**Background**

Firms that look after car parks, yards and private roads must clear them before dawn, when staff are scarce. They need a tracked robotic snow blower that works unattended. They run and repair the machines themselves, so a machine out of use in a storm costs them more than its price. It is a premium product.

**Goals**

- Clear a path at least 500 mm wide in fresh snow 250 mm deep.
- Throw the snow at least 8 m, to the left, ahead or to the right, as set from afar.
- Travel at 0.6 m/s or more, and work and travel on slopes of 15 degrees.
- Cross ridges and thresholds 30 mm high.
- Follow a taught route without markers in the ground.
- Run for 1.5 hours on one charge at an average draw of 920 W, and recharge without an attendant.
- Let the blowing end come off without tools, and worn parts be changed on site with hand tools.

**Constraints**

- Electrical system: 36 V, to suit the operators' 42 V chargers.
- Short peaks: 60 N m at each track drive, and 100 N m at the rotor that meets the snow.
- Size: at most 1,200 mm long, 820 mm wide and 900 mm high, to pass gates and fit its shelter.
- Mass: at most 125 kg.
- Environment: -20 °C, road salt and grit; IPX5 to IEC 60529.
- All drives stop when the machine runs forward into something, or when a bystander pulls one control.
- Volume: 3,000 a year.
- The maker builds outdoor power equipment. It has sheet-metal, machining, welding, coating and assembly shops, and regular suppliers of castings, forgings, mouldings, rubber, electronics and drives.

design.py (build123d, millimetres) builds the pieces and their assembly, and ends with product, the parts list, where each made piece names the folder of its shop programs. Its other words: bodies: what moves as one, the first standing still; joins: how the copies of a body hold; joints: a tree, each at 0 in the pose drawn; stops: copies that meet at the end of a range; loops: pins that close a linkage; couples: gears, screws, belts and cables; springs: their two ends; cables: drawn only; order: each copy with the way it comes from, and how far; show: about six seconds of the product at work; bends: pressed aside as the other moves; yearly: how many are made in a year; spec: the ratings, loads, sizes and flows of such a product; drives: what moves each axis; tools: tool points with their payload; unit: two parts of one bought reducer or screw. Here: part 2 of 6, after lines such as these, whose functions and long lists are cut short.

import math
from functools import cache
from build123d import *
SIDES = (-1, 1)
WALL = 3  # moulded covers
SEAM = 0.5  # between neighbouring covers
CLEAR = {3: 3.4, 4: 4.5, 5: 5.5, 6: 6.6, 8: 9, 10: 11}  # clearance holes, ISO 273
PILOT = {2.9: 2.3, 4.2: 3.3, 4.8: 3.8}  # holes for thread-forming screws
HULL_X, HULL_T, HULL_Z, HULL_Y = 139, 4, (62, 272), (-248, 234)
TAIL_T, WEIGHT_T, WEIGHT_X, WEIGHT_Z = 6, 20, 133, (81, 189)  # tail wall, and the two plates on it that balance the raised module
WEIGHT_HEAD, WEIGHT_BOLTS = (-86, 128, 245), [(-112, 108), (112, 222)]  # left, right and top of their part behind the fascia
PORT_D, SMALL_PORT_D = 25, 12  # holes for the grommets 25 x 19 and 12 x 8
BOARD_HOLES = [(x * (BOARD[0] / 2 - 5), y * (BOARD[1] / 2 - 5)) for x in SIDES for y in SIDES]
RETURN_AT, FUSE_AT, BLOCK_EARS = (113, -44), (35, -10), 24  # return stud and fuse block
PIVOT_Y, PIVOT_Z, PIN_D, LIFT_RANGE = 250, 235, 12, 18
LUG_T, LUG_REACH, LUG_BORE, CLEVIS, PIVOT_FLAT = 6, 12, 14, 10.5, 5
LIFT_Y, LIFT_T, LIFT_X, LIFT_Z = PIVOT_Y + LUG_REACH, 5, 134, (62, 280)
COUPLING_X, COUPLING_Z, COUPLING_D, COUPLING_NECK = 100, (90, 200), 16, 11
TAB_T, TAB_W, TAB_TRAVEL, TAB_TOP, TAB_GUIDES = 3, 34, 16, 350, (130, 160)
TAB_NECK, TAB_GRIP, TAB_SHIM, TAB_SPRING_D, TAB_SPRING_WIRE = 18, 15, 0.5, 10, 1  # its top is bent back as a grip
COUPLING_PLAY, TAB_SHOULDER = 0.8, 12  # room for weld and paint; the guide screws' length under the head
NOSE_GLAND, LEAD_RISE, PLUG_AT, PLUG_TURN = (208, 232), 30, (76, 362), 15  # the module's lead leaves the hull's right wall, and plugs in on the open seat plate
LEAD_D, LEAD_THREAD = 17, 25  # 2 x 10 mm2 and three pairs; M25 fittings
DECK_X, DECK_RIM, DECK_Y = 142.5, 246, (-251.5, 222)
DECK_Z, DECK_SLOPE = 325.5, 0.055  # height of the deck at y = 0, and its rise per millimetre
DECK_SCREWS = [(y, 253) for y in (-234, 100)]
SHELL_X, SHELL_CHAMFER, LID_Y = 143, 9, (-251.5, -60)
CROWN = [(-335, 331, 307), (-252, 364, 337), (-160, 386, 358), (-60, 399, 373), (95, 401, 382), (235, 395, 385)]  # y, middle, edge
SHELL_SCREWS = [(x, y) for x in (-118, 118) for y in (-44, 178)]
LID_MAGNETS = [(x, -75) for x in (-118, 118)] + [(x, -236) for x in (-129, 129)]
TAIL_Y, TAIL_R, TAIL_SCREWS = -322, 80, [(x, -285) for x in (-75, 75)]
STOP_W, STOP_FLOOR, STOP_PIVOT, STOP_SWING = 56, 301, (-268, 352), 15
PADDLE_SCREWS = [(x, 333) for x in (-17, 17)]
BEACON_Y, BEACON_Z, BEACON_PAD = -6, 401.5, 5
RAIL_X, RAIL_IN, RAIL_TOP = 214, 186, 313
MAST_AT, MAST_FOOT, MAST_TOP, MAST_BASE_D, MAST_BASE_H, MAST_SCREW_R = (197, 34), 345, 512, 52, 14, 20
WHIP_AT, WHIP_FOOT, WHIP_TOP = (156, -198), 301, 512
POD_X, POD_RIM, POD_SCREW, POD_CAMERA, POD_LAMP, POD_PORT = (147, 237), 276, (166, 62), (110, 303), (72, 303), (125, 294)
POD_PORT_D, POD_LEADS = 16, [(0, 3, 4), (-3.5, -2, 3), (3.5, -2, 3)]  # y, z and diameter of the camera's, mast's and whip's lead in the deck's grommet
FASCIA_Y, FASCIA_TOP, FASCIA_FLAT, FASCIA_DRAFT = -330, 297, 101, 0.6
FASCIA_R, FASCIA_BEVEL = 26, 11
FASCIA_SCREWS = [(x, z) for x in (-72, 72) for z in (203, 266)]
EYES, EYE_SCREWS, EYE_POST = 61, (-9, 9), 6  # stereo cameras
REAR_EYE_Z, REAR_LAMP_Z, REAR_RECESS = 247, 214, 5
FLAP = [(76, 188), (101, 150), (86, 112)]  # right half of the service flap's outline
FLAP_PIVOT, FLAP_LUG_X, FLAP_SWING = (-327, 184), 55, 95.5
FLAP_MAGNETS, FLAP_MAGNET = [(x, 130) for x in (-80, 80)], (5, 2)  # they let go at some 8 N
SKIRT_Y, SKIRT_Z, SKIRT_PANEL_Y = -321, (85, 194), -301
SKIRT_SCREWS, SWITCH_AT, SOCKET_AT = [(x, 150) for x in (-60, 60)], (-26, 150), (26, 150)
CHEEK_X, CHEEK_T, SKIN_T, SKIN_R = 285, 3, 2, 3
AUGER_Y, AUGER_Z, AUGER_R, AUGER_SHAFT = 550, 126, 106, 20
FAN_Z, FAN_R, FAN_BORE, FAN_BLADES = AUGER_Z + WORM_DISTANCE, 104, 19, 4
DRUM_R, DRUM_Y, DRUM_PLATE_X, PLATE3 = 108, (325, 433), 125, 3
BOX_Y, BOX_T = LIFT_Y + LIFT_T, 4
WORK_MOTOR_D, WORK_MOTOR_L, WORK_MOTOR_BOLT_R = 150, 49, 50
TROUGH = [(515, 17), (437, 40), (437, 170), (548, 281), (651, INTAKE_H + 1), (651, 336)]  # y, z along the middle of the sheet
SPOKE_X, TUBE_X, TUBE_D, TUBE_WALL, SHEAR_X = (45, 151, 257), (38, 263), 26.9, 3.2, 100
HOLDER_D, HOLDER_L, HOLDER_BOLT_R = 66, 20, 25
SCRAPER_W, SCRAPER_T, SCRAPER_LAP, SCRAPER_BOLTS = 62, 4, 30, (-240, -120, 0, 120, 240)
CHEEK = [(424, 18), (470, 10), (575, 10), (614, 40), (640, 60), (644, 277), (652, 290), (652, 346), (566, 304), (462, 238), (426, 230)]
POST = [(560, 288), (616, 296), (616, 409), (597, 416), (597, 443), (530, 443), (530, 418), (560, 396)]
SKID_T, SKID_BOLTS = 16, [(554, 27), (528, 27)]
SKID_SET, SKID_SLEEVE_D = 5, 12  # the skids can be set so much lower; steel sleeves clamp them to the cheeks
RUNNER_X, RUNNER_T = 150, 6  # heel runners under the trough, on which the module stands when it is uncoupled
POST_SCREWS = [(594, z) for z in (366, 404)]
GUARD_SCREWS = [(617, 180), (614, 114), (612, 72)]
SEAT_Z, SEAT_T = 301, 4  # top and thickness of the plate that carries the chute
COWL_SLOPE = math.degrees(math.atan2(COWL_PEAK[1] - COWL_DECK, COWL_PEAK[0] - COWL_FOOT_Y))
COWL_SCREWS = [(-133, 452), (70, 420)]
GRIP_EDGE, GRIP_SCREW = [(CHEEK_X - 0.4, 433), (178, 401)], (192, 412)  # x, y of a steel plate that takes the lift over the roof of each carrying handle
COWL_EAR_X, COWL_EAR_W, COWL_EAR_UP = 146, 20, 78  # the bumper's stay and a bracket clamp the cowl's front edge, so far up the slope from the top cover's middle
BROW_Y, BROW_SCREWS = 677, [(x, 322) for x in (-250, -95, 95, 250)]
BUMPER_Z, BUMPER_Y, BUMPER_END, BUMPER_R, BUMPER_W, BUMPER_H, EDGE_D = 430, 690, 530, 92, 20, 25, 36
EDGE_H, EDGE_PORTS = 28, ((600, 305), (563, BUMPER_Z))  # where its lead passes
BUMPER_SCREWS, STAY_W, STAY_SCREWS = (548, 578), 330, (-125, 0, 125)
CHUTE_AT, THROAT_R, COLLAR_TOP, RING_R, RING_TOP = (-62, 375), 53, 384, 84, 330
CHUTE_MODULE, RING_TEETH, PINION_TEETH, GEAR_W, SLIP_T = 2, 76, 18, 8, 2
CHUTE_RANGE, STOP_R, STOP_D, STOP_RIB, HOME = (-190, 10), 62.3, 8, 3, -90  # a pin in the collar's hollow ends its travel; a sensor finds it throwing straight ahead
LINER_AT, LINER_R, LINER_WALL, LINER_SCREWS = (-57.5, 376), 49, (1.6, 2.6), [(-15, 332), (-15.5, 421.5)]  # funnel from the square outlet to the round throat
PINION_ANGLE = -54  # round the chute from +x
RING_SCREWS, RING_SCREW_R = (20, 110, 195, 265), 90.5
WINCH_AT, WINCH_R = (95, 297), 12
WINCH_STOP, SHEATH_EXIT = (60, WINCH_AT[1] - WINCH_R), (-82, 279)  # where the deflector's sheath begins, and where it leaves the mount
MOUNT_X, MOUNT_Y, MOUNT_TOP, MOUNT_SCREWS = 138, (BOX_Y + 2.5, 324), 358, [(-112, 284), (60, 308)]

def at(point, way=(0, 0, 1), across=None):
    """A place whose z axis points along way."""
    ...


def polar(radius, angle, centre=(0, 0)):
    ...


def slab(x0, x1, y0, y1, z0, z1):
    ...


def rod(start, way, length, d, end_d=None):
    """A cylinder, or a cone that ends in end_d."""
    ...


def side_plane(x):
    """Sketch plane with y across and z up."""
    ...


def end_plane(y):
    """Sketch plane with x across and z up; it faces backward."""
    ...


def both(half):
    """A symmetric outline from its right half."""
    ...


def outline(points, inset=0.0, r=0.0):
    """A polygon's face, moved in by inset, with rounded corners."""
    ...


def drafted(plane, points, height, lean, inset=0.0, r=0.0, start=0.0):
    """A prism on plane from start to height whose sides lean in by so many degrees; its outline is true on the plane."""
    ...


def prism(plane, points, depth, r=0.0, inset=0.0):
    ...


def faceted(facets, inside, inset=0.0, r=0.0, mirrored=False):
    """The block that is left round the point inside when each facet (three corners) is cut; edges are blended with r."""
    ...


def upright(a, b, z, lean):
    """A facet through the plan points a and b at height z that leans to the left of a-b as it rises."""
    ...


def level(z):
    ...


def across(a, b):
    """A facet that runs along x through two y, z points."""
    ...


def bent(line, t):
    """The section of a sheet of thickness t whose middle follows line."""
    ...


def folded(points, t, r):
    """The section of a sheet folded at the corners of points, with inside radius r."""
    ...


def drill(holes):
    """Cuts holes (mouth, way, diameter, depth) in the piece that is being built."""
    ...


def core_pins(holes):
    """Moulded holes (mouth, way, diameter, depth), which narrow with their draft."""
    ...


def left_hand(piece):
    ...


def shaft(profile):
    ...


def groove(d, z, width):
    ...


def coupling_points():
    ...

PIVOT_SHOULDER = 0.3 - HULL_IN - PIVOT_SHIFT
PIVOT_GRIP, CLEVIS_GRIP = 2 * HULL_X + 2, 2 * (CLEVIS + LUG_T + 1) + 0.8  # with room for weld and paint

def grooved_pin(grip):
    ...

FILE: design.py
def make_pivot_shaft():
    """The flat on its left end lies in the hull's D-shaped hole, so that the lift turns on its bushes."""
    with BuildPart() as pivot:
        add(grooved_pin(PIVOT_GRIP))
        add(slab(PIVOT_FLAT, PIN_D, -PIN_D, PIN_D, -PIVOT_GRIP, PIVOT_SHOULDER), mode=Mode.SUBTRACT)
    return pivot.part


def make_clevis_pin():
    return grooved_pin(CLEVIS_GRIP)


def make_lock_tab():
    """Drawn locked; raised by TAB_TRAVEL, its keyholes free the module's pins."""
    foot, top = COUPLING_Z[0] - TAB_TRAVEL - 15, TAB_TOP - TAB_T / 2
    with BuildPart() as tab:
        with BuildSketch(Plane.YZ):
            add(folded([(foot - 1, TAB_T / 2), (top, TAB_T / 2), (top, TAB_GRIP)], TAB_T, TAB_T))
        extrude(amount=TAB_W, both=True)
        with BuildSketch():
            add(outline(both([(TAB_NECK / 2, TAB_TOP + 10), (TAB_NECK / 2, LIFT_Z[1] + 20), (TAB_W / 2, LIFT_Z[1]), (TAB_W / 2, foot)]), r=8))
            for z in COUPLING_Z:
                with Locations((0, z - TAB_TRAVEL / 2 + 0.5)):
                    SlotCenterToCenter(TAB_TRAVEL + 1, COUPLING_NECK + COUPLING_PLAY, rotation=90, mode=Mode.SUBTRACT)
                with Locations((0, z - TAB_TRAVEL)):
                    Circle(COUPLING_D / 2 + COUPLING_PLAY, mode=Mode.SUBTRACT)
            with Locations(*[(0, z - TAB_TRAVEL / 2) for z in TAB_GUIDES]):
                SlotCenterToCenter(TAB_TRAVEL - 0.3, 6.3, rotation=90, mode=Mode.SUBTRACT)
        extrude(amount=TAB_GRIP, mode=Mode.INTERSECT)
        fillet(tab.faces().sort_by(Axis.Z)[-1].edges().filter_by(Axis.Y), 6)
    return tab.part


TAB_SPRING_L = TAB_SHOULDER - TAB_T - TAB_SHIM


def coil(d, wire, length):
    with BuildPart() as spring:
        with BuildSketch():
            Circle(d / 2)
            Circle(d / 2 - wire, mode=Mode.SUBTRACT)
        extrude(amount=length)
    return spring.part


def make_tab_spring():
    """Two of them press a tab on with 18 N each, so that it stays where it is set and lifts with some 16 N"""
    return coil(TAB_SPRING_D, TAB_SPRING_WIRE, TAB_SPRING_L)


COUPLING_PIN = [(3.5, 23), (COUPLING_D / 2, 16), (COUPLING_D / 2, 0), (11, 0), (11, -3)]
COUPLING_GROOVE = (COUPLING_NECK, BOX_T + LIFT_T - 0.4, TAB_T + 1.4)


def make_coupling_pin():
    with BuildPart() as pin:
        add(shaft(COUPLING_PIN))
        add(groove(*COUPLING_GROOVE), mode=Mode.SUBTRACT)
    return pin.part


# ======== Core covers. A form with an inset of WALL is the room inside that cover.

def deck_z(y):
    return DECK_Z + DECK_SLOPE * y


def below_deck(rise=0.0):
    return prism(side_plane(-260), [(-400, deck_z(-400) + rise), (300, deck_z(300) + rise), (300, 150), (-400, 150)], 520)


def boss(mouth, way, length, d, lean=0.7):
    """A post with draft that thickens away from its mouth."""
    return rod(mouth, way, length, d, d + 2 * length * math.tan(math.radians(lean)))


def deck_form(inset=0.0):
    (tail, nose), low = DECK_Y, DECK_RIM
    return faceted([upright((DECK_X, tail), (DECK_X, nose), low, 0.7), upright((-DECK_X, tail), (DECK_X, tail), HULL_Z[1], 0.6),
                    upright((DECK_X, nose), (-DECK_X, nose), 290, 1), across((tail, deck_z(tail)), (nose, deck_z(nose))), level(low - 40)],
                   (0, 0, 280), inset, mirrored=True).fuse(
        faceted([upright((DECK_X, tail), (DECK_X, nose), low, 0.7), across((238.5, 276), (nose - 4, 292)), upright((DECK_X, 238.5), (-DECK_X, 238.5), 272, 1),
                 across((180, 0), (180, 1)), level(292), level(low - 40)], (0, 200, 260), inset, mirrored=True)).clean()


def deck_underside():
    return prism(side_plane(-260), [(-300, DECK_RIM), (200, DECK_RIM), (221, HULL_Z[1] + 0.5), (300, HULL_Z[1] + 0.5), (300, 150), (-300, 150)], 520)


def deck_holes():
    return ([((s * 144, y, z), (-s, 0, 0), d, 6) for s in SIDES for (y, z), d in [*((p, CLEAR[5]) for p in DECK_SCREWS), (POD_PORT, POD_PORT_D)]]
            + [((x, DECK_Y[0] - 1, z), (0, 1, 0), 10, 6) for x, z in FASCIA_SCREWS if z > DECK_RIM])


COAMING_Z, SEAL_T, SEAL_STRIP = 335, 3, 5  # foam strips seal the deck to the hull, and the lid to the deck
LID_SEAL = both([(110, -86.5), (110, -246)])  # the middle of the lid's strip
DECK_SEAL = both([(HULL_X - 1.3, HULL_Y[1] - 0.3), (HULL_X - 1.3, HULL_Y[0] + 1.3)])


def seal_strip(line, r):
    """A foam strip laid round a closed line, with corners of radius r."""
    with BuildPart() as strip:
        with BuildSketch():
            add(outline(line, -SEAL_STRIP / 2, r + SEAL_STRIP / 2))
            add(outline(line, SEAL_STRIP / 2, max(r - SEAL_STRIP / 2, 0)), mode=Mode.SUBTRACT)
        extrude(amount=SEAL_T)
    return strip.part


def deck_coaming(inset=0.0):
    return drafted(Plane.XY.offset(305), both([(122, -82), (122, -249.5)]), 30, 1.5, inset, 12 - inset, start=-inset) - slab(-200, 200, -300, 0, COAMING_Z - inset, 400)


DECK_COLLAR = 12


@cache
def deck_blank():
    with BuildPart() as deck:
        add(deck_form())
        add(deck_coaming())
        add(deck_form(WALL), mode=Mode.SUBTRACT)
        add(deck_coaming(WALL), mode=Mode.SUBTRACT)
        add(deck_underside(), mode=Mode.SUBTRACT)
        add(prism(Plane.XY.offset(330), both([(106, -89.8), (106, -243.3)]), 20, 3), mode=Mode.SUBTRACT)  # for the battery
        add(rod((0, BEACON_Y, deck_z(BEACON_Y) - 1), (0, 0, 1), DECK_COLLAR + 1, 19.4, 18.8))  # a raised port for the lamps' leads keeps running water off the electronics
        core_pins([((0, BEACON_Y, deck_z(BEACON_Y) + DECK_COLLAR), (0, 0, -1), 14, DECK_COLLAR + 5)])
        for x, y in LID_MAGNETS:
            add(rod((x, y, deck_z(y) - 1), (0, 0, 1), 3, 15, 14.6))
            drill([((x, y, deck_z(y) + 2), (0, 0, -1), 10.1, 3)])
        for x, y in SHELL_SCREWS:
            add(rod((x, y, deck_z(y) - 3.6), (0, 0, 1), 1.6, 12, 12.2))
            drill([((x, y, deck_z(y) - 5), (0, 0, 1), CLEAR[4], 8)])
    return deck.part


def make_deck():
    with BuildPart() as deck:
        add(deck_blank())
        drill(deck_holes())
    return deck.part


def crown(drop=0.0, sink=None):
    """All that lies under the vaulted top, lowered by drop; sink lowers each section by a further amount at its middle and edge."""
    wires, edge, wide = [], SHELL_X - SHELL_CHAMFER, 160
    for k, (y, middle, side) in enumerate(CROWN):
        a, b = sink[k] if sink else (0, 0)
        slope = (CROWN[min(k + 1, len(CROWN) - 1)][1] - CROWN[max(k - 1, 0)][1]) / (CROWN[min(k + 1, len(CROWN) - 1)][0] - CROWN[max(k - 1, 0)][0])
        middle, side = middle - a - drop * math.hypot(1, slope), side - b - drop * math.hypot(1, slope, 0.35)
        rim = middle - (middle - side) * (wide / edge) ** 2 * 1.02
        wires.append(Wire([Edge.make_three_point_arc((-wide, y, rim), (0, y, middle), (wide, y, rim)),
                           *Wire.make_polygon([(wide, y, rim), (wide, y, 260), (-wide, y, 260), (-wide, y, rim)], close=False).edges()]))
    return Solid.make_loft(wires)


def top_plan(inset=0.0):
    """The upright sides of the top, and the bevel that runs along them."""
    walls = drafted(Plane.XY.offset(320), both([(SHELL_X, DECK_Y[1] + 100), (SHELL_X, TAIL_Y)]), 100, 1, inset, TAIL_R - inset, start=-45)
    bevel = Solid.make_loft([end_plane(y) * outline(both([(SHELL_X + 15, 250), (SHELL_X + 15, side - SHELL_CHAMFER - 15.5), (SHELL_X - 65, side + 55.5)]), inset).outer_wire()
                             for y, _, side in CROWN])
    return walls & bevel


SCOOPS = [([(128, 222, 386), (54, 78, 398), (60, -80, 396)], [(-9, -9), (-8, -8), (-6, -6), (-1.5, -1.5), (6, 1), (5, 0.6)]),  # crease, and the floor's sink
          ([(140, 104, 379), (94, 15, 389), (92, -230, 361)], [(-7, -6), (-3, -2.5), (3, 1), (7, 1.6), (11, 2.4), (11, 2.4)])]


def scoop(crease, sink, inset):
    """The facet that is sunk into the right side of the top, outside a crease."""
    banks = [[a, b, (a[0] + 10, a[1], a[2] - 7)] for a, b in zip(crease, crease[1:])]
    return faceted([*banks, level(420), level(300), [(156, 0, 0), (156, 1, 0), (156, 0, 1)], across((228, 0), (228, 1)), across((-250, 0), (-250, 1))],
                   (150, -20, 410), -inset) - crown(inset, sink)


def nose_notch(inset=0.0):
    """The bay in the front of the top, with its bevelled brow."""
    plan = [(86, 192), (150, 240), (150, 270), (-150, 270), (-150, 240), (-86, 192)]
    return drafted(Plane.XY.offset(340), plan, 80, -1.5, -inset, start=-60).fuse(drafted(Plane.XY.offset(383 - inset * 0.3), plan, 22, -48, -inset * 0.75, start=-5))


@cache
def top_form(inset=0.0):
    with BuildPart() as top:
        add(top_plan(inset))
        add(crown(inset), mode=Mode.INTERSECT)
        add(faceted([upright((SHELL_X, DECK_Y[1]), (-SHELL_X, DECK_Y[1]), 337, 1.5)], (0, 0, 350), inset), mode=Mode.INTERSECT)
        for crease, sink in SCOOPS:
            hollow = scoop(crease, sink, inset)
            add([hollow, left_hand(hollow)], mode=Mode.SUBTRACT)
        add(nose_notch(inset), mode=Mode.SUBTRACT)
    return top.part


def lengthwise(y0, y1):
    """The part of the top between two seams, which open downward by their draft."""
    slope = math.tan(math.radians(0.55))
    return prism(side_plane(-200), [(y0 + 110 * slope, 280), (y1 - 110 * slope, 280), (y1 + 25 * slope, 415), (y0 - 25 * slope, 415)], 400)


def strip_plane():
    """The flat on the right bevel that carries the light strip."""
    return Plane((SHELL_X - 5.6, 158, 378.6), x_dir=(0, 1, 0.028), z_dir=Vector(0, 1, 0.028).cross(Vector(-1, 0, 1)))


STRIP = [(-60, -3.5), (57, -4.5), (59, 4.5), (-48, 4.5)]
DIMPLE = [(130, 60), (130, -48), (112, -44), (100, -26), (101, 5)]


def top_post(x, y, z, d):
    """A post that hangs from the top down to z."""
    return boss((x, y, z), (0, 0, 1), 410 - z, d) & crown(WALL / 2, SCOOPS[1][1] if -215 < y < 20 else SCOOPS[0][1] if y > 20 else None)


POST_RELIEF = 18  # a long post's hole is wider at its mouth


def post_hole(x, y, z, room):
    """The cored hole for a screw in a long post; it runs up to the wall."""
    return (rod((x, y, z), (0, 0, 1), 60, PILOT[4.2] + 0.55, PILOT[4.2] - 0.55) & room) + rod((x, y, z), (0, 0, 1), POST_RELIEF, CLEAR[4] + 0.35, CLEAR[4])


def make_top_shell():
    dimple = drafted(Plane.XY.offset(378), DIMPLE, 20, -20, r=4, start=-12) - crown(1.4, SCOOPS[1][1])
    with BuildPart() as shell:
        add(top_form())
        add(top_form(WALL), mode=Mode.SUBTRACT)
        add([top_post(x, y, deck_z(y) - 1, 8.4) for x, y in SHELL_SCREWS])
        add([rod((0, BEACON_Y, BEACON_Z), (0, 0, -1), 2.8, 38, 42), rod((0, BEACON_Y, BEACON_Z - BEACON_PAD), (0, 0, 1), 3, 20, 22)])
        add(lengthwise(LID_Y[1], 260), mode=Mode.INTERSECT)
        add([below_deck(), dimple, left_hand(dimple)], mode=Mode.SUBTRACT)
        seat = drafted(strip_plane(), STRIP, 6, -46, -0.2)
        add([seat, left_hand(seat), slab(-23, 23, BEACON_Y - 33, BEACON_Y + 33, BEACON_Z, 420)], mode=Mode.SUBTRACT)
        add([post_hole(x, y, deck_z(y) - 1, top_form(WALL + 0.3)) for x, y in SHELL_SCREWS], mode=Mode.SUBTRACT)
        core_pins([((0, BEACON_Y, 390), (0, 0, 1), 12.7, 20)])
        drill([((s * (SHELL_X - 6.4), 150, 365), (0, 0, 1), 4, 25) for s in SIDES])  # for the light strips' leads, under the strips
    return shell.part


def finger_notch():
    return prism(side_plane(-200), [(-108, 300), (-118, 346), (-222, 329), (-236, 300)], 400)


def make_battery_lid():
    with BuildPart() as lid:
        add(top_form())
        add(top_form(WALL), mode=Mode.SUBTRACT)
        add(lengthwise(LID_Y[0], LID_Y[1] - SEAM), mode=Mode.INTERSECT)
        add([below_deck(0.2), finger_notch()], mode=Mode.SUBTRACT)
        tip = Plane.XY.offset(COAMING_Z + 0.7 * SEAL_T)  # a rib all round presses the foam strip, and shuts the bay off from the seams and notches
        add((drafted(tip, LID_SEAL, 70, -0.55, -0.7, 6.7) - drafted(tip, LID_SEAL, 70, 0.55, 0.7, 5.3)) & top_form(WALL / 2))
        for x, y in LID_MAGNETS:
            foot = deck_z(y) + 2
            add(top_post(x, y, foot, 13.4))
            add([rod((x, y, foot), (0, 0, 1), 3, 10.1), boss((x, y, foot + 3), (0, 0, 1), 70, 8.4, -0.6) & top_form(WALL + 0.3)], mode=Mode.SUBTRACT)
    return lid.part


@cache
def tail_form(inset=0.0):
    with BuildPart() as tail:
        add(top_plan(inset))
        add(crown(inset), mode=Mode.INTERSECT)
        add(drafted(Plane.XY.offset(327), both([(SHELL_X + 5, 100), (SHELL_X + 5, TAIL_Y - 2)]), 60, 38, inset, TAIL_R + 3 - inset, start=-45), mode=Mode.INTERSECT)  # the bevel round the tail
        add(drafted(Plane.XY.offset(STOP_FLOOR), both([(STOP_W / 2, -257.5), (STOP_W / 2, -350)]), 90, -1, -inset, start=-inset), mode=Mode.SUBTRACT)
    return tail.part


STOP_SCREW, STOP_PORT = (0, -309), (0, -278)


def fascia_top(y):
    return FASCIA[0][1] + (y - RAIL_TAIL[1][1]) * math.tan(math.radians(FASCIA_DRAFT))


def below_fascia_top():
    return prism(side_plane(-200), [(-400, 200), (-400, fascia_top(-400)), (-200, fascia_top(-200)), (-200, 200)], 400)


def make_tail_cap():
    with BuildPart() as cap:
        add(tail_form())
        add(tail_form(WALL), mode=Mode.SUBTRACT)
        add([top_post(x, y, FASCIA_TOP - 1, 8.4) & tail_form(WALL / 2) for x, y in TAIL_SCREWS])
        add(lengthwise(-360, LID_Y[0] - SEAM), mode=Mode.INTERSECT)
        add(below_fascia_top(), mode=Mode.SUBTRACT)
        add(boss((*STOP_SCREW, STOP_FLOOR - 10), (0, 0, 1), 8, 8))
        add([post_hole(x, y, FASCIA_TOP - 1, tail_form(WALL + 0.3)) for x, y in TAIL_SCREWS], mode=Mode.SUBTRACT)
        core_pins([((*p, STOP_FLOOR), (0, 0, -1), d, 11) for p, d in ((STOP_SCREW, PILOT[4.2] + 0.1), (STOP_PORT, 9))])
    return cap.part


PADDLE = [(-260, 300), (-260, 369), (-296, 358), (-316, 347), (-323, 340), (-324, 300)]


def paddle_form(inset=0.0):
    half = STOP_W / 2
    facets = [across(a, b) for a, b in zip(PADDLE[1:], PADDLE[2:])] + [upright((half, PADDLE[0][0]), (-half, PADDLE[0][0]), 350, 1.5), level(280),
                                                                    upright((half - 0.2, -330), (half - 0.2, -263), 330, 1), upright((half, -267), (half - 7, PADDLE[0][0]), 350, 1.5)]
    return faceted(facets, (0, -295, 330), inset, 3.5, True)


def paddle_underside():
    return prism(side_plane(-50), [(-250, 360), (-310, 335), (-317, 327), (-340, 327), (-340, 270), (-250, 270)], 100)


def paddle_holes():
    return [((x, -327, z), (0, 1, 0), CLEAR[3], 8) for x, z in PADDLE_SCREWS]


def paddle_blank():
    with BuildPart() as paddle:
        add(paddle_form())
        add([paddle_form(2.5), paddle_underside()], mode=Mode.SUBTRACT)
    return paddle.part


def make_stop_paddle():
    with BuildPart() as paddle:
        add(paddle_blank())
        drill(paddle_holes())
    return paddle.part


RAIL_TAIL = ((141, -273), (RAIL_X, -222))  # the line on which the rail meets the fascia


def rail_block(inset=0.0):
    inner = DECK_X + 0.05
    return faceted([upright((RAIL_X, -222), (RAIL_X, 140), 262, 2), upright((RAIL_X, 140), (inner + 8, 196), 276, 2), upright((inner, 200), (inner, -280), DECK_RIM, 1.2),
                    upright(*RAIL_TAIL, 258, 2), level(RAIL_TOP), across((-15, RAIL_TOP), (-222, FASCIA_TOP)), level(200),
                    [(RAIL_X - 8, -15, RAIL_TOP), (RAIL_X - 8, -222, FASCIA_TOP), (RAIL_X, -15, RAIL_TOP - 8)]], (180, 0, 280), inset)


def rail_slot(inset=0.0):
    plan = [(120, 44), (RAIL_IN, 44), (RAIL_IN, -190), (RAIL_IN - 6, -208), (171, -212), (169, -190), (162, -183), (120, -183)]
    return drafted(Plane.XY.offset(290), plan, 40, -2, -inset, start=-100)


RAIL_RIM = [(-290, 256), (-15, 281)]


def rail_underside():
    return prism(side_plane(DECK_X + 5.2), [*RAIL_RIM, (230, 281), (230, 190), (-290, 190)], 100).fuse(
        prism(side_plane(100), [(-290, 256), (-252, 259), (-246, DECK_RIM), (-222, DECK_RIM), (-204, 263), (-15, 281), (70, 281), (88, DECK_RIM), (112, DECK_RIM),
                                (140, 281), (230, 281), (230, 190), (-290, 190)], 100))


def rail_holes(side):
    return [((side * 148.5, y, z), (-side, 0, 0), CLEAR[4], 7) for y, z in DECK_SCREWS] + [((*WHIP_AT, WHIP_FOOT), (0, 0, -1), 8.5, 8)] * (side > 0)


def rail_port():
    (y, z), half = POD_PORT, POD_PORT_D / 2 + 1.5
    return prism(side_plane(140), [(y - half, z + half), (y + half, z + half), (y + half + 3, 240), (y - half - 3, 240)], 7.6)


RAIL_WINDOW = (172, 122)  # under the pod


def whip_pocket():
    return rod((*WHIP_AT, WHIP_FOOT - WALL), (0, 0, -1), 4, 15.5, 16)


def rail_blank(whip):
    with BuildPart() as rail:
        add(rail_block() - rail_slot())
        add([rail_block(WALL) - rail_slot(WALL), rail_underside(), rail_port()], mode=Mode.SUBTRACT)
        add(boss((*POD_SCREW, RAIL_TOP - 14), (0, 0, 1), 12, 9.5, 2))
        if whip:
            add(rod((*WHIP_AT, WHIP_FOOT), (0, 0, -1), 4, 19, 22))
            add(whip_pocket(), mode=Mode.SUBTRACT)
        drill([((*POD_SCREW, RAIL_TOP), (0, 0, -1), PILOT[4.8], 15), ((*RAIL_WINDOW, RAIL_TOP), (0, 0, -1), 24, 4)])
    return rail.part


def side_rail(side):
    with BuildPart() as rail:
        add(rail_blank(True) if side > 0 else left_hand(rail_blank(False)))
        drill(rail_holes(side))
    return rail.part


def make_right_rail():
    return side_rail(1)


def make_left_rail():
    return side_rail(-1)


def pod_form(inset=0.0):
    inner, outer = POD_X
    return faceted([upright((outer, -13), (outer, 150), POD_RIM, 1), upright((outer, 152), (inner + 2, 216), POD_RIM, 1.5), upright((inner, 216), (inner, 33), POD_RIM, 1),
                    upright((inner, 32), (192, -13), POD_RIM, 1.5), upright((192, -14), (outer, -14), POD_RIM, 1.5), level(220),
                    [(inner, 180, 349), (inner, 35, 349), (226, 100, 335)], [(226, 100, 335), (226, 0, 335), (outer, 100, 324)],
                    [(inner, 182, 349), (226, 134, 335), (inner + 2, 216, 334)], [(inner, 45, 349), (200, 4, 339), (200, -14, 328)]], (190, 80, 300), inset, 4)


def pod_underside():
    """The pod's lower edge, and the room that the rail takes."""
    edge = prism(side_plane(100), [(-40, 314), (34, POD_RIM), (260, POD_RIM), (260, 200), (-40, 200)], 200)
    over_rail = drafted(Plane.XY.offset(RAIL_TOP), [(RAIL_IN - 1.5, -40), (RAIL_X, -40), (RAIL_X, 141), (146, 202), (130, 202), (130, 42.5), (RAIL_IN - 1.5, 42.5)], -110, 1)
    return edge.fuse(over_rail)


def mast_screws():
    return [polar(MAST_SCREW_R, 120 * k, MAST_AT) for k in range(3)]


def pod_face(y, z, side=1):
    """A place on the pod's outer face, which leans in by 1 degree."""
    return at((side * (POD_X[1] - (z - POD_RIM) * math.tan(math.radians(1))), y, z), (side * polar(1, 1)[0], 0, polar(1, 1)[1]))


def pod_holes():
    return [((pod_face(*p) * Pos(0, 0, 1)).position, -Plane(pod_face(*p)).z_dir, d, 8) for p, d in ((POD_CAMERA, 20.2), (POD_LAMP, 12.2), (POD_MICROPHONE, 4))]


POD_CUP, POD_MICROPHONE = 337, (52, 303)  # floor of the screw's recess; y, z


def pod_cup(inset=0.0):
    return rod((*POD_SCREW, POD_CUP - inset), (0, 0, 1), 20, 12 + 2 * inset, 13 + 2 * inset)


def pod_pedestal(inset=0.0):
    return rod((*MAST_AT, MAST_FOOT - inset), (0, 0, -1), 14, MAST_BASE_D - 2 * inset, MAST_BASE_D + 2 - 2 * inset)


def pod_brow(inset=0.0):
    """The arch over the side camera."""
    return rod((205, POD_CAMERA[0], POD_CAMERA[1] + 4), (1, 0, 0), 30.9 - inset, 50 - 2 * inset) & slab(200, 240, 60, 160, 322 - inset, 340)


@cache
def pod_blank():
    with BuildPart() as pod:
        add([pod_form(), pod_pedestal(), pod_brow()])
        add(slab(*POD_X, 0, 70, MAST_FOOT, 360) & rod((*MAST_AT, 300), (0, 0, 1), 70, MAST_BASE_D + 1), mode=Mode.SUBTRACT)
        add([pod_form(WALL), pod_pedestal(WALL), pod_brow(WALL)], mode=Mode.SUBTRACT)
        add([pod_cup(2.5) & pod_form(1), boss((*POD_SCREW, RAIL_TOP), (0, 0, 1), POD_CUP - RAIL_TOP - 1, 9.5), *[boss((x, y, MAST_FOOT - 11), (0, 0, 1), 9, 6.5) for x, y in mast_screws()]])
        add([pod_cup(), pod_underside()], mode=Mode.SUBTRACT)
        core_pins([((*POD_SCREW, RAIL_TOP), (0, 0, 1), 5.8, 30)])
        drill([((*MAST_AT, MAST_FOOT), (0, 0, -1), 12, 5), *[((x, y, MAST_FOOT), (0, 0, -1), PILOT[2.9], 12) for x, y in mast_screws()]])
    return pod.part


@cache
def make_right_pod():
    with BuildPart() as pod:
        add(pod_blank())
        drill(pod_holes())
    return pod.part


def make_left_pod():
    return left_hand(make_right_pod())


def wing_plane():
    """The fascia's right wing, seen from behind."""
    run = Vector(RAIL_X - 2 - FASCIA_FLAT, 82, 0).normalized()
    return Plane((FASCIA_FLAT, FASCIA_Y, 0), x_dir=run, z_dir=run.cross(Vector(0, 0, 1)))


def fascia_plan(inset=0.0):
    """The flat and its two wings, with the bevel along their top."""
    tip = wing_plane().from_local_coords((220, 0))
    plan = both([(FASCIA_FLAT, FASCIA_Y), (tip.X, tip.Y), (tip.X, -100)])
    knee = FASCIA_TOP - FASCIA_BEVEL
    return prism(Plane.XY.offset(60), plan, 260, FASCIA_R - inset, inset) & drafted(Plane.XY.offset(knee), plan, 20, 29, inset, FASCIA_R - inset * 1.14, start=-235)


FASCIA = [(RAIL_X + 0.5, FASCIA_TOP + 0.8), (RAIL_X + 0.5, 258), (168, 238), (149, 216), (143, 164), (132, 158), (102, 106), (92, 101)]
EYE_PANEL = both([(48, 266), (48, 198)])


def fascia_form(inset=0.0):
    shape = drafted(end_plane(RAIL_TAIL[1][1]), both(FASCIA), 120, FASCIA_DRAFT, inset, start=-40) & fascia_plan(inset)
    return shape - drafted(end_plane(FASCIA_Y), EYE_PANEL, 5, -35, -inset, 12 + inset, start=-REAR_RECESS - inset)


def skirt_form(inset=0.0):
    low, top = SKIRT_Z
    plan = [(HULL_X, -200), (HULL_X, -290), (132, -299), (104, SKIRT_Y)]
    lean = 0.012
    facets = [[(HULL_X, HULL_Y[0], 0), (HULL_X, HULL_Y[0], 1), (HULL_X - lean, HULL_Y[0] - 1, 0)], [(*plan[1], 0), (*plan[1], 1), (*plan[2], 0)], [(*plan[2], 0), (*plan[2], 1), (*plan[3], 0)],
              across((SKIRT_Y, 0), (SKIRT_Y, 1)), across((HULL_Y[0], top), (SKIRT_Y, top - 1)), across((HULL_Y[0], HULL_Z[0] + 5), (SKIRT_Y, low)), across((-180, 0), (-180, 1))]
    return faceted(facets, (0, -270, 140), inset, 6, True)


def fascia_front():
    """What lies ahead of the fascia: hull, rails and skirt."""
    (x0, y0), (x1, y1) = RAIL_TAIL
    plan = both([(260, -150), (260, y1 - 0.8), (x1 + 0.5, y1 - 0.8), (x0 + 0.5, y0 - 1), (x0 - 1, DECK_Y[0] - 0.8)])
    return prism(Plane.XY.offset(FASCIA[2][1] + 4), plan, 90).fuse(prism(side_plane(-260), [(-258, 244), (-258, 232), (-288, 165), (-288, 40), (-150, 40), (-150, 244)], 520), skirt_form(-0.4))


TAIL_LENS = [(41, 278), (141, 282), (123, 261), (57, 247)]  # along the wing, z
LENS_T, LENS_SINK, REVERSING_LENS = 2.5, 1.2, (78, 20)


def tail_lens_form(grow=0.0, depth=LENS_T, draft=0.0):
    """The right tail lens; its edges run along the robot, the way its mould opens."""
    back, front = (wing_plane().offset(-LENS_SINK) * outline(TAIL_LENS, -g, 7 + g) for g in (grow, grow - draft))
    return Solid.make_loft([back.outer_wire(), (Pos(0, -depth / abs(wing_plane().z_dir.Y), 0) * front).outer_wire()], True)


def tail_led_place():
    return wing_plane().location * Pos(88, 268, -WALL)


def fascia_holes():
    return [((x, y, FASCIA_TOP + 2), (0, 0, -1), CLEAR[4], 7) for x, y in TAIL_SCREWS] + [((x, y, FASCIA_TOP + 2), (0, 0, -1), d, 7) for (x, y), d in ((STOP_SCREW, 9), (STOP_PORT, 10))]


@cache
def fascia_blank():
    window = Solid.extrude(tail_led_place() * Pos(0, 0, -1) * outline(both([(14, 2.5), (14, -2.5)])), Vector(0, -7, 0))
    floor = FASCIA_Y + REAR_RECESS
    with BuildPart() as fascia:
        add(fascia_form())
        add([fascia_form(WALL), fascia_front()], mode=Mode.SUBTRACT)
        add([rod((x, FASCIA_Y + 7, z), (0, -1, 0), 5, 8.5, 9) for x, z in FASCIA_SCREWS])
        add([boss((x, floor + WALL + EYE_POST, REAR_EYE_Z), (0, -1, 0), EYE_POST + 1, 6.4) for x in EYE_SCREWS])
        core_pins([((x, floor + WALL + EYE_POST, REAR_EYE_Z), (0, -1, 0), PILOT[2.9], EYE_POST + 1) for x in EYE_SCREWS])
        add([tail_lens_form(0.3, 6), left_hand(tail_lens_form(0.3, 6)), window, left_hand(window)], mode=Mode.SUBTRACT)
        add(drafted(end_plane(FASCIA_Y + 10), both(FLAP), 12, -0.6, -SEAM, 8), mode=Mode.SUBTRACT)
        with BuildSketch(end_plane(floor + 4)):
            with Locations((-EYES / 2, REAR_EYE_Z), (EYES / 2, REAR_EYE_Z)):
                Circle(11.1)
            with Locations((0, REAR_LAMP_Z)):
                SlotOverall(70, 12)
        extrude(amount=5, mode=Mode.SUBTRACT)
        drill([((x, FASCIA_Y, z), (0, 1, 0), CLEAR[4], 8) for x, z in FASCIA_SCREWS])
    return fascia.part


def make_fascia():
    with BuildPart() as fascia:
        add(fascia_blank())
        drill(fascia_holes())
    return fascia.part


@cache
def make_right_tail_lens():
    with BuildPart() as lens:
        add(tail_lens_form(draft=0.1))
    return lens.part


def make_left_tail_lens():
    return left_hand(make_right_tail_lens())


def make_reversing_lens():
    with BuildPart() as lens:
        with BuildSketch():
            SlotOverall(*REVERSING_LENS)
        extrude(amount=LENS_T, taper=2)
    return lens.part


def skirt_pocket(inset=0.0):
    return drafted(end_plane(SKIRT_PANEL_Y), both([(70, 170), (70, 108)]), 30, -3, -inset, 8 + inset, start=-inset)


def skirt_notch():
    """In its top, round the tail weights."""
    (left, right, _), back = WEIGHT_HEAD, HULL_Y[0] - 2 * WEIGHT_T - 2
    return prism(Plane.XY.offset(SKIRT_Z[1] - 10), [(left - 3, HULL_Y[0]), (left - 2, back), (right + 1, back), (right + 2, HULL_Y[0])], 40)


def skirt_holes():
    return [((s * (FLAP_LUG_X + 3), *FLAP_PIVOT), (-s, 0, 0), 3.3, 6) for s in SIDES]


@cache
def skirt_blank():
    y, z = FLAP_PIVOT
    with BuildPart() as skirt:
        add(skirt_form() - skirt_pocket())
        add([skirt_form(WALL) - skirt_pocket(WALL), slab(-200, 200, HULL_Y[0] - 0.3, 0, 0, 300)], mode=Mode.SUBTRACT)
        add(skirt_notch(), mode=Mode.SUBTRACT)
        gusset = prism(side_plane(-80), [(SKIRT_Y + 1, z - 12), (SKIRT_Y, z - 11), (y + 0.5, z - 3.7), (y - 4, z - 3.6), (y - 4, z + 5), (SKIRT_Y + 1, z + 5)], 160)
        for s in SIDES:  # lugs for the flap
            add(drafted(end_plane(SKIRT_Y), [(s * FLAP_LUG_X + a, z + b) for a, b in both([(2, 3.8), (2, -13)])], SKIRT_Y - y + 3.4, 1, start=-1) & gusset)
        add([rod((x, SKIRT_Y + 2, h), (0, 1, 0), 2, 9, 8.8) for x, h in FLAP_MAGNETS])
        drill([((x, SKIRT_Y, h), (0, 1, 0), FLAP_MAGNET[0] + 0.1, FLAP_MAGNET[1]) for x, h in FLAP_MAGNETS])
        drill([((x, SKIRT_PANEL_Y - 1, z), (0, 1, 0), d, 5) for (x, z), d in [*((p, CLEAR[4]) for p in SKIRT_SCREWS), (SWITCH_AT, 19.3), (SOCKET_AT, 20.3)]])
    return skirt.part


def make_tail_skirt():
    with BuildPart() as skirt:
        add(skirt_blank())
        drill(skirt_holes())
    return skirt.part


FLAP_FACE = FASCIA_Y - 0.5


FLAP_CHEEK = 4


def flap_holes():
    return [((s * (FLAP_LUG_X + 9), *FLAP_PIVOT), (-s, 0, 0), 2.9, 17) for s in SIDES]

def flap_blank():
    y, z = FLAP_PIVOT
    back, depth = end_plane(y), y - FLAP_FACE
    with BuildPart() as flap:
        add(drafted(back, both(FLAP), depth, 1, r=8) & drafted(back, both([(72, z), (120, z - 34), (120, 100)]), depth + 1, 1, start=-1))
        add(rod((-72, y, z), (1, 0, 0), 144, 2 * depth) & slab(-80, 80, FLAP_FACE - 1, y, z - 1, z + 5))  # the rounded top edge
        add(rod((-75, y, z), (1, 0, 0), 150, 3.4), mode=Mode.SUBTRACT)
        add([rod((s * FLAP_LUG_X + x, y, z), (1, 0, 0), FLAP_CHEEK, 2 * depth) for s in SIDES for x in (-2.5 - FLAP_CHEEK, 2.5)])  # a fork round each lug
        add([slab(s * FLAP_LUG_X - 2.5, s * FLAP_LUG_X + 2.5, -340, -320, z - 5, z + 6) for s in SIDES], mode=Mode.SUBTRACT)
        add(drafted(back, both([(14, 128), (16, 105)]), depth + 1, -1, r=2, start=-1), mode=Mode.SUBTRACT)  # for a finger
        add([rod((x, SKIRT_Y, h), (0, -1, 0), SKIRT_Y - y + 0.5, 8.4, 8.7) for x, h in FLAP_MAGNETS])  # posts that rest on the skirt, with the catch's magnets
        drill([((x, SKIRT_Y, h), (0, -1, 0), FLAP_MAGNET[0] + 0.1, FLAP_MAGNET[1]) for x, h in FLAP_MAGNETS])
        core_pins([((x, SKIRT_Y, h), (0, -1, 0), 3.6, SKIRT_Y - y) for x, h in FLAP_MAGNETS])
    return flap.part


def make_service_flap():
    with BuildPart() as flap:
        add(flap_blank())
        drill(flap_holes())
    return flap.part


# ======== Snow module: steelwork

def holder_bolts():
    return [polar(HOLDER_BOLT_R, 90 + 120 * k) for k in range(3)]


def make_cheek():
    with BuildPart() as cheek:
        with BuildSketch():
            add([outline(CHEEK), outline(POST, 1)])
            with Locations(*[(AUGER_Y + y, AUGER_Z + z) for y, z in holder_bolts()]):
                Circle(CLEAR[6] / 2, mode=Mode.SUBTRACT)
            with Locations(*[(y, z - SKID_SET / 2) for y, z in SKID_BOLTS]):
                SlotCenterToCenter(SKID_SET, 8.4, rotation=90, mode=Mode.SUBTRACT)
            for points, d in ((POST_SCREWS, 4), (GUARD_SCREWS, 5), ([(y, BUMPER_Z) for y in BUMPER_SCREWS], 6)):
                with Locations(*points):
                    Circle(CLEAR[d] / 2, mode=Mode.SUBTRACT)
            with Locations(EDGE_PORTS[0]):
                Circle(SMALL_PORT_D / 2, mode=Mode.SUBTRACT)
        extrude(amount=CHEEK_T)
    return cheek.part


def trough_plane(k, face=0):
    """Flat k of the trough, from its first corner; z points away from the auger, and face -1 or 1 gives its inner or outer side."""
    (y0, z0), (y1, z1) = TROUGH[k], TROUGH[k + 1]
    run = Vector(0, y1 - y0, z1 - z0).normalized()
    return Plane((0, y0, z0), x_dir=(1, 0, 0), z_dir=Vector(1, 0, 0).cross(run)).offset(face * SKIN_T / 2)


WINDOW_X, WINDOW_Z = DRUM_R - 1, (FAN_Z - FAN_R - 3, FAN_Z + FAN_R + 3)
HANGER_BOLTS = [(11, y) for y in (15, 88)]  # on the roof, beside its two folds
DRIVER_AT, MODULE_BOARD_AT, MODULE_FUSE_AT = (118, 52), (-105, 52), (-30, 40)  # on the roof
DRIVER, DRIVER_EARS = (130, 76, 30), 72
BROW_PORT = (-45, 326)


def roof_posts():
    return [(MODULE_BOARD_AT[0] + x, MODULE_BOARD_AT[1] + y) for x, y in BOARD_HOLES]


def driver_screws():
    return [(DRIVER_AT[0] + s * DRIVER_EARS, DRIVER_AT[1]) for s in SIDES] + [(MODULE_FUSE_AT[0], MODULE_FUSE_AT[1] + s * BLOCK_EARS) for s in SIDES]


def make_trough():
    slope = trough_plane(2)
    reach = (WINDOW_Z[1] - TROUGH[2][1]) / slope.y_dir.Z
    with BuildPart() as trough:
        with BuildSketch(side_plane(0)):
            add(folded(TROUGH, SKIN_T, SKIN_R))
        extrude(amount=CHEEK_X, both=True)
        add([slab(-WINDOW_X, WINDOW_X, TROUGH[1][0] - 3, TROUGH[1][0] + 8, WINDOW_Z[0], TROUGH[2][1] + 8),
             slope.location * slab(-WINDOW_X, WINDOW_X, 0, reach, -3, 3)], mode=Mode.SUBTRACT)  # the impeller's window
        for k, points, d in ((0, [(x, SCRAPER_LAP / 2) for x in SCRAPER_BOLTS], CLEAR[6]), (3, HANGER_BOLTS, CLEAR[6]), (3, roof_posts(), 4.2), (3, driver_screws(), PILOT[4.8])):
            plane = trough_plane(k, 1)
            drill([(plane.from_local_coords(p), -plane.z_dir, d, SKIN_T) for p in points])
        drill([((x, TROUGH[-1][0] - 1, z), (0, 1, 0), d, SKIN_T) for (x, z), d in [*((p, CLEAR[4]) for p in BROW_SCREWS), (BROW_PORT, SMALL_PORT_D)]])
    return trough.part


SCRAPER_BEVEL = 25


def make_scraper():
    edge = SCRAPER_LAP - SCRAPER_W
    with BuildPart() as scraper:
        with BuildSketch(Plane.YZ):
            add(outline([(edge, 0), (SCRAPER_LAP, 0), (SCRAPER_LAP, SCRAPER_T), (edge + SCRAPER_T / math.tan(math.radians(SCRAPER_BEVEL)), SCRAPER_T)]))
        extrude(amount=CHEEK_X - 1, both=True)
        with BuildSketch():
            with Locations(*[(x, SCRAPER_LAP / 2) for x in SCRAPER_BOLTS]):
                SlotCenterToCenter(5, CLEAR[6], rotation=90)
        extrude(amount=SCRAPER_T, mode=Mode.SUBTRACT)
    return scraper.part


def make_heel_runner():
    """Its sole lies level with the skids' and behind the module's centre of mass"""
    under_sole = lambda v: tuple(trough_plane(0, 1).from_local_coords((0, v)))[1:]
    back = TROUGH[1][0] - SKIN_T / 2
    with BuildPart() as runner:
        with BuildSketch():
            add(outline([under_sole(SCRAPER_LAP + 8), under_sole(76), (back - 3, 37), (back, 45), (back, 70), (back - 6, 70), (398, 14), (406, 0), (452, 0)]))
        extrude(amount=RUNNER_T / 2, both=True)
    return runner.part


@cache
def grip_plane():
    """The inner face of the roof of the right carrying handle."""
    roof = max(cowl_pockets(WALL)[0].faces(), key=lambda face: face.normal_at().Z)
    return Plane(roof.center(), x_dir=Vector(0, 1, 0).cross(roof.normal_at()), z_dir=roof.normal_at())


def on_grip(x, y):
    """The point of that face over x, y, in its own coordinates."""
    return tuple(grip_plane().to_local_coords(grip_plane().intersect(Axis((x, y, 0), (0, 0, 1)))))[:2]


def grip_tap():
    return (*on_grip(*GRIP_SCREW), PLATE3), (0, 0, -1), 5, PLATE3


def make_grip_plate():
    slope = Vector(0, *TROUGH[3]) - Vector(0, *TROUGH[2])
    outside = Vector(1, 0, 0).cross(slope).normalized() * SKIN_T / 2
    seam = [on_grip(x, grip_plane().intersect(Axis(Vector(x, *TROUGH[2]) + outside, slope)).Y) for x, _ in reversed(GRIP_EDGE)]
    with BuildPart() as plate:
        with BuildSketch():
            add(outline([on_grip(*corner) for corner in GRIP_EDGE] + seam))
        extrude(amount=PLATE3)
        drill([grip_tap()])
    return plate.part


def on_slope(v, lift):
    """The y, z of a point so far up the cowl's slope from the top cover's middle, and so far out of it."""
    return tuple(hatch_plane().from_local_coords((0, v, lift)))[1:]


def cowl_ear_tap():
    return (0, *on_slope(COWL_EAR_UP, -WALL)), -hatch_plane().z_dir, 5, PLATE3


def make_cowl_bracket():
    y, end = TROUGH[-1][0] - SKIN_T / 2 - PLATE3 / 2, on_slope(COWL_EAR_UP - 12, -WALL - PLATE3 / 2)
    with BuildPart() as bracket:
        with BuildSketch(side_plane(0)):
            add(folded([(y, TROUGH[-1][1] - 20), (y, end[1] + (y - end[0]) * math.tan(math.radians(COWL_SLOPE))), end], PLATE3, PLATE3))
        extrude(amount=COWL_EAR_W / 2, both=True)
        drill([cowl_ear_tap()])
    return bracket.part


def make_hood():
    """Closes the roof over the impeller's window."""
    side, top, (y0, z0) = WINDOW_X + 2, WINDOW_Z[1] + 2, TROUGH[2]
    roof_y = lambda z: y0 + z - z0 - SKIN_T / math.sqrt(2) - 0.1
    back, bend = DRUM_Y[1] + PLATE3, top - SKIN_R - SKIN_T / 2
    with BuildPart() as hood:
        with BuildSketch(end_plane(back)):
            add(folded([(-side, z0), (-side, top), (side, top), (side, z0)], SKIN_T, SKIN_R))
        extrude(amount=-120)
        add(prism(side_plane(-120), [(back, z0 + 6), (roof_y(z0 + 6), z0 + 6), (roof_y(bend), bend), (roof_y(bend), top + 3), (back, top + 3)], 240), mode=Mode.INTERSECT)
    return hood.part


OUTLET_X = -7  # right wall of the outlet


def make_drum():
    """The impeller's casing: rolled from the outlet's left wall round to its right wall."""
    radius, top, turn = DRUM_R + SKIN_T / 2, SEAT_Z - SEAT_T - FAN_Z, SKIN_R + SKIN_T / 2
    with BuildPart() as drum:
        with BuildSketch():
            with BuildLine(mode=Mode.PRIVATE) as middle:
                Line((-radius, top), (-radius, 0))
                CenterArc((0, 0), radius, 180, 270)
                Line((0, radius), (OUTLET_X + turn, radius))
                CenterArc((OUTLET_X + turn, radius + turn), turn, 270, -90)
                Line((OUTLET_X, radius + turn), (OUTLET_X, top))
            add(bent(middle.wire(), SKIN_T))
        extrude(amount=DRUM_Y[1] - DRUM_Y[0])
    return drum.part


LINER_X, LINER_FOOT = (0.2 - DRUM_R, OUTLET_X - SKIN_T / 2 - 0.2), FAN_Z + 30


def liner_form(inside=False):
    """From the outlet's four walls, where they leave the impeller's sweep, up to the round throat."""
    low, high = (wall * inside for wall in LINER_WALL)
    x0, x1, y0, y1 = LINER_X[0] + low, LINER_X[1] - low, DRUM_Y[0] + 0.2 + low, DRUM_Y[1] - 0.2 - low
    corners = [(x1, y0), (x1, y1), (x0, y1), (x0, y0)]
    sweep_at = lambda x, y: (x, y, FAN_Z + math.sqrt((DRUM_R + 0.5) ** 2 - x ** 2))
    throat = lambda a: (*polar(LINER_R - high, a, LINER_AT), SEAT_Z - SEAT_T)
    mouth = [Edge.make_line(sweep_at(*a), sweep_at(*b)) if a[0] == b[0] else Edge.make_three_point_arc(sweep_at(*a), sweep_at(-DRUM_R * 0.7, a[1]), sweep_at(*b))
             for a, b in zip(corners, corners[1:] + corners[:1])]
    return Solid.make_loft([Wire.make_polygon([(x, y, FAN_Z - 10) for x, y in corners]), Wire(mouth),
                            Wire([Edge.make_three_point_arc(throat(a - 45), throat(a), throat(a + 45)) for a in (0, 90, 180, 270)])], True)


def liner_underside():
    return rod((0, DRUM_Y[0] - 30, FAN_Z), (0, 1, 0), DRUM_Y[1] - DRUM_Y[0] + 60, 2 * DRUM_R + 3).fuse(slab(-150, 50, DRUM_Y[0] - 30, DRUM_Y[1] + 30, 100, LINER_FOOT))


def make_outlet_liner():
    top = SEAT_Z - SEAT_T
    with BuildPart() as liner:
        add([liner_form(), *[boss((x, y, top), (0, 0, -1), 20, 6.2, 1.5) for x, y in LINER_SCREWS]])
        add([liner_form(True), liner_underside()], mode=Mode.SUBTRACT)
        core_pins([((x, y, top), (0, 0, -1), PILOT[2.9] + 0.1, 10) for x, y in LINER_SCREWS])
    return liner.part


CABLE_NOTCH = (234, 284)


def drum_plate():
    notch = [(DRUM_PLATE_X, CABLE_NOTCH[1]), (DRUM_PLATE_X - 15, CABLE_NOTCH[1]), (DRUM_PLATE_X - 15, CABLE_NOTCH[0]), (DRUM_PLATE_X, CABLE_NOTCH[0])]
    return outline(both([(DRUM_PLATE_X, SEAT_Z - SEAT_T), *notch, (DRUM_PLATE_X, 60), (DRUM_PLATE_X - 12, 48)]))


def make_drum_front():
    with BuildPart() as plate:
        with BuildSketch():
            add(drum_plate())
            with Locations((0, FAN_Z)):
                Circle(FAN_R + 2, mode=Mode.SUBTRACT)
        extrude(amount=PLATE3)
    return plate.part


def motor_bolts():
    return [polar(WORK_MOTOR_BOLT_R, 45 + 90 * k) for k in range(4)]


MOTOR_PILOT = 60


def make_drum_back():
    with BuildPart() as plate:
        with BuildSketch():
            add(drum_plate())
            with Locations((0, FAN_Z)):
                Circle(MOTOR_PILOT / 2 + 0.15, mode=Mode.SUBTRACT)
                with Locations(*motor_bolts()):
                    Circle(CLEAR[6] / 2, mode=Mode.SUBTRACT)
        extrude(amount=PLATE3)
    return plate.part


def make_motor_box():
    """The module's coupling plate, folded forward round the work motor."""
    middle, front = DRUM_PLATE_X - BOX_T / 2, DRUM_Y[0] - PLATE3
    with BuildPart() as box:
        with BuildSketch(Plane.XY.offset(LIFT_Z[0])):
            add(folded([(-middle, front), (-middle, BOX_Y + BOX_T / 2), (middle, BOX_Y + BOX_T / 2), (middle, front)], BOX_T, BOX_T + 1))
        extrude(amount=SEAT_Z - SEAT_T - LIFT_Z[0])
        drill([((x, BOX_Y, z), (0, 1, 0), d, BOX_T) for (x, z), d in [((0, FAN_Z), WORK_MOTOR_D + 4), *((p, COUPLING_D + 0.2) for p in coupling_points())]])
    return box.part


PINION_AT = polar(CHUTE_MODULE * (RING_TEETH + PINION_TEETH) / 2, PINION_ANGLE, CHUTE_AT)
WORM_LARGE = dict(length=58, width=40, height=33, end=18, can=31.5, can_length=52, shaft=8, out=15, flat=7, holes=(48, 30), screw=4)
WORM_SMALL = dict(length=46, width=32, height=25, end=14.5, can=24.4, can_length=31, shaft=6, out=14, flat=5.5, holes=(33, 18), screw=3)


def worm_motor_holes(size):
    middle = size["end"] - size["length"] / 2
    return [(middle + a * size["holes"][0] / 2, b * size["holes"][1] / 2) for a in SIDES for b in SIDES]


def small_motor_screws():
    """Places of the countersunk screws of the chute motor and of the deflector motor."""
    return [[(cx + x, cy + y) for x, y in worm_motor_holes(size)] for size, (cx, cy) in ((WORM_LARGE, PINION_AT), (WORM_SMALL, WINCH_AT))]


def ring_screws():
    return [polar(RING_SCREW_R, a, CHUTE_AT) for a in RING_SCREWS]


BRACKET_SCREW, BRACKET_EYE = 15, 18


STOP_AT, HOME_AT = (polar(STOP_R, a, CHUTE_AT) for a in (0, 180))


def seat_taps():
    small = ring_screws() + COWL_SCREWS + MOUNT_SCREWS + [(WINCH_STOP[0] - BRACKET_SCREW, WINCH_STOP[1])]
    return [((x, y, SEAT_Z), (0, 0, -1), d, SEAT_T) for points, d in ((small, 4), ([HOME_AT], 6)) for x, y in points]


def make_seat_plate():
    with BuildPart() as plate:
        with BuildSketch(Plane.XY.offset(SEAT_Z - SEAT_T)):
            add(outline([(DRUM_PLATE_X, BOX_Y), (DRUM_PLATE_X, 436), (-60, 436), (-118, 461), (-142, 461), (-142, 420), (-DRUM_PLATE_X, 400), (-DRUM_PLATE_X, BOX_Y)], r=5))
            with Locations(CHUTE_AT):
                Circle(RING_R + 11.5)
            for points, d in (([LINER_AT], 2 * (LINER_R - LINER_WALL[1]) + 1), (LINER_SCREWS, CLEAR[3]), ([PINION_AT, WINCH_AT], 14), ([STOP_AT], STOP_D), ([PLUG_AT], LEAD_THREAD + 0.4)):
                with Locations(*points):
                    Circle(d / 2, mode=Mode.SUBTRACT)
        extrude(amount=SEAT_T)
        for points, d in zip(small_motor_screws(), (4, 3)):
            with Locations(*[(x, y, SEAT_Z) for x, y in points]):
                CounterSinkHole(CLEAR[d] / 2, 1.12 * d + 0.1, counter_sink_angle=90)
        drill(seat_taps())
    return plate.part


CASE_NOSE = AUGER_Y + 50  # front face of the gear case
CASE_LUG_T, HANGER_T, HANGER_EDGE, HANGER_TOE, HANGER_NECK = 12, 4, 12, 22, 16
HANGER_SCREWS = [(AUGER_Y + y, FAN_Z + 33) for y in (-25, 37)]  # y, z in the lug on top of the gear case


def make_hanger():  # a plate on edge, which takes the auger's reaction from the gear case to the roof
    roof, web = trough_plane(3, -1), -(CASE_LUG_T + HANGER_T) / 2
    (back, z), (front, _) = HANGER_SCREWS
    heel, toe = HANGER_BOLTS[0][1] - HANGER_EDGE, HANGER_BOLTS[1][1] + HANGER_EDGE
    head = [roof.from_local_coords((0, y, h)) for y, h in ((toe, -HANGER_NECK), (toe, HANGER_NECK), (heel, HANGER_NECK), (heel, -HANGER_NECK))]
    with BuildPart() as hanger:
        with BuildSketch(Plane(roof.origin, x_dir=RIGHT, z_dir=-roof.y_dir)):
            add(folded([(web, -150), (web, -HANGER_T / 2), (HANGER_TOE, -HANGER_T / 2)], HANGER_T, HANGER_T + 1))
        extrude(amount=150, both=True)
        with BuildSketch(side_plane(0)):
            add(outline([(back - HANGER_EDGE, z + HANGER_EDGE), (back - HANGER_EDGE, z - HANGER_EDGE), (front + HANGER_EDGE, z - HANGER_EDGE), *[(p.Y, p.Z) for p in head]], r=8))
        extrude(amount=2 * HANGER_TOE, both=True, mode=Mode.INTERSECT)
        drill([(roof.from_local_coords(p), -roof.z_dir, CLEAR[6], HANGER_T) for p in HANGER_BOLTS])
        drill([((-CASE_LUG_T / 2, *p), LEFT, CLEAR[8], HANGER_T) for p in HANGER_SCREWS])
    return hanger.part


def make_auger_tube():
    with BuildPart() as tube:
        with BuildSketch(Plane.XY.offset(TUBE_X[0])):
            Circle(TUBE_D / 2)
            Circle(TUBE_D / 2 - TUBE_WALL, mode=Mode.SUBTRACT)
        extrude(amount=TUBE_X[1] - TUBE_X[0])
        drill([((0, -TUBE_D, SHEAR_X), (0, 1, 0), 6.2, 2 * TUBE_D)])
    return tube.part
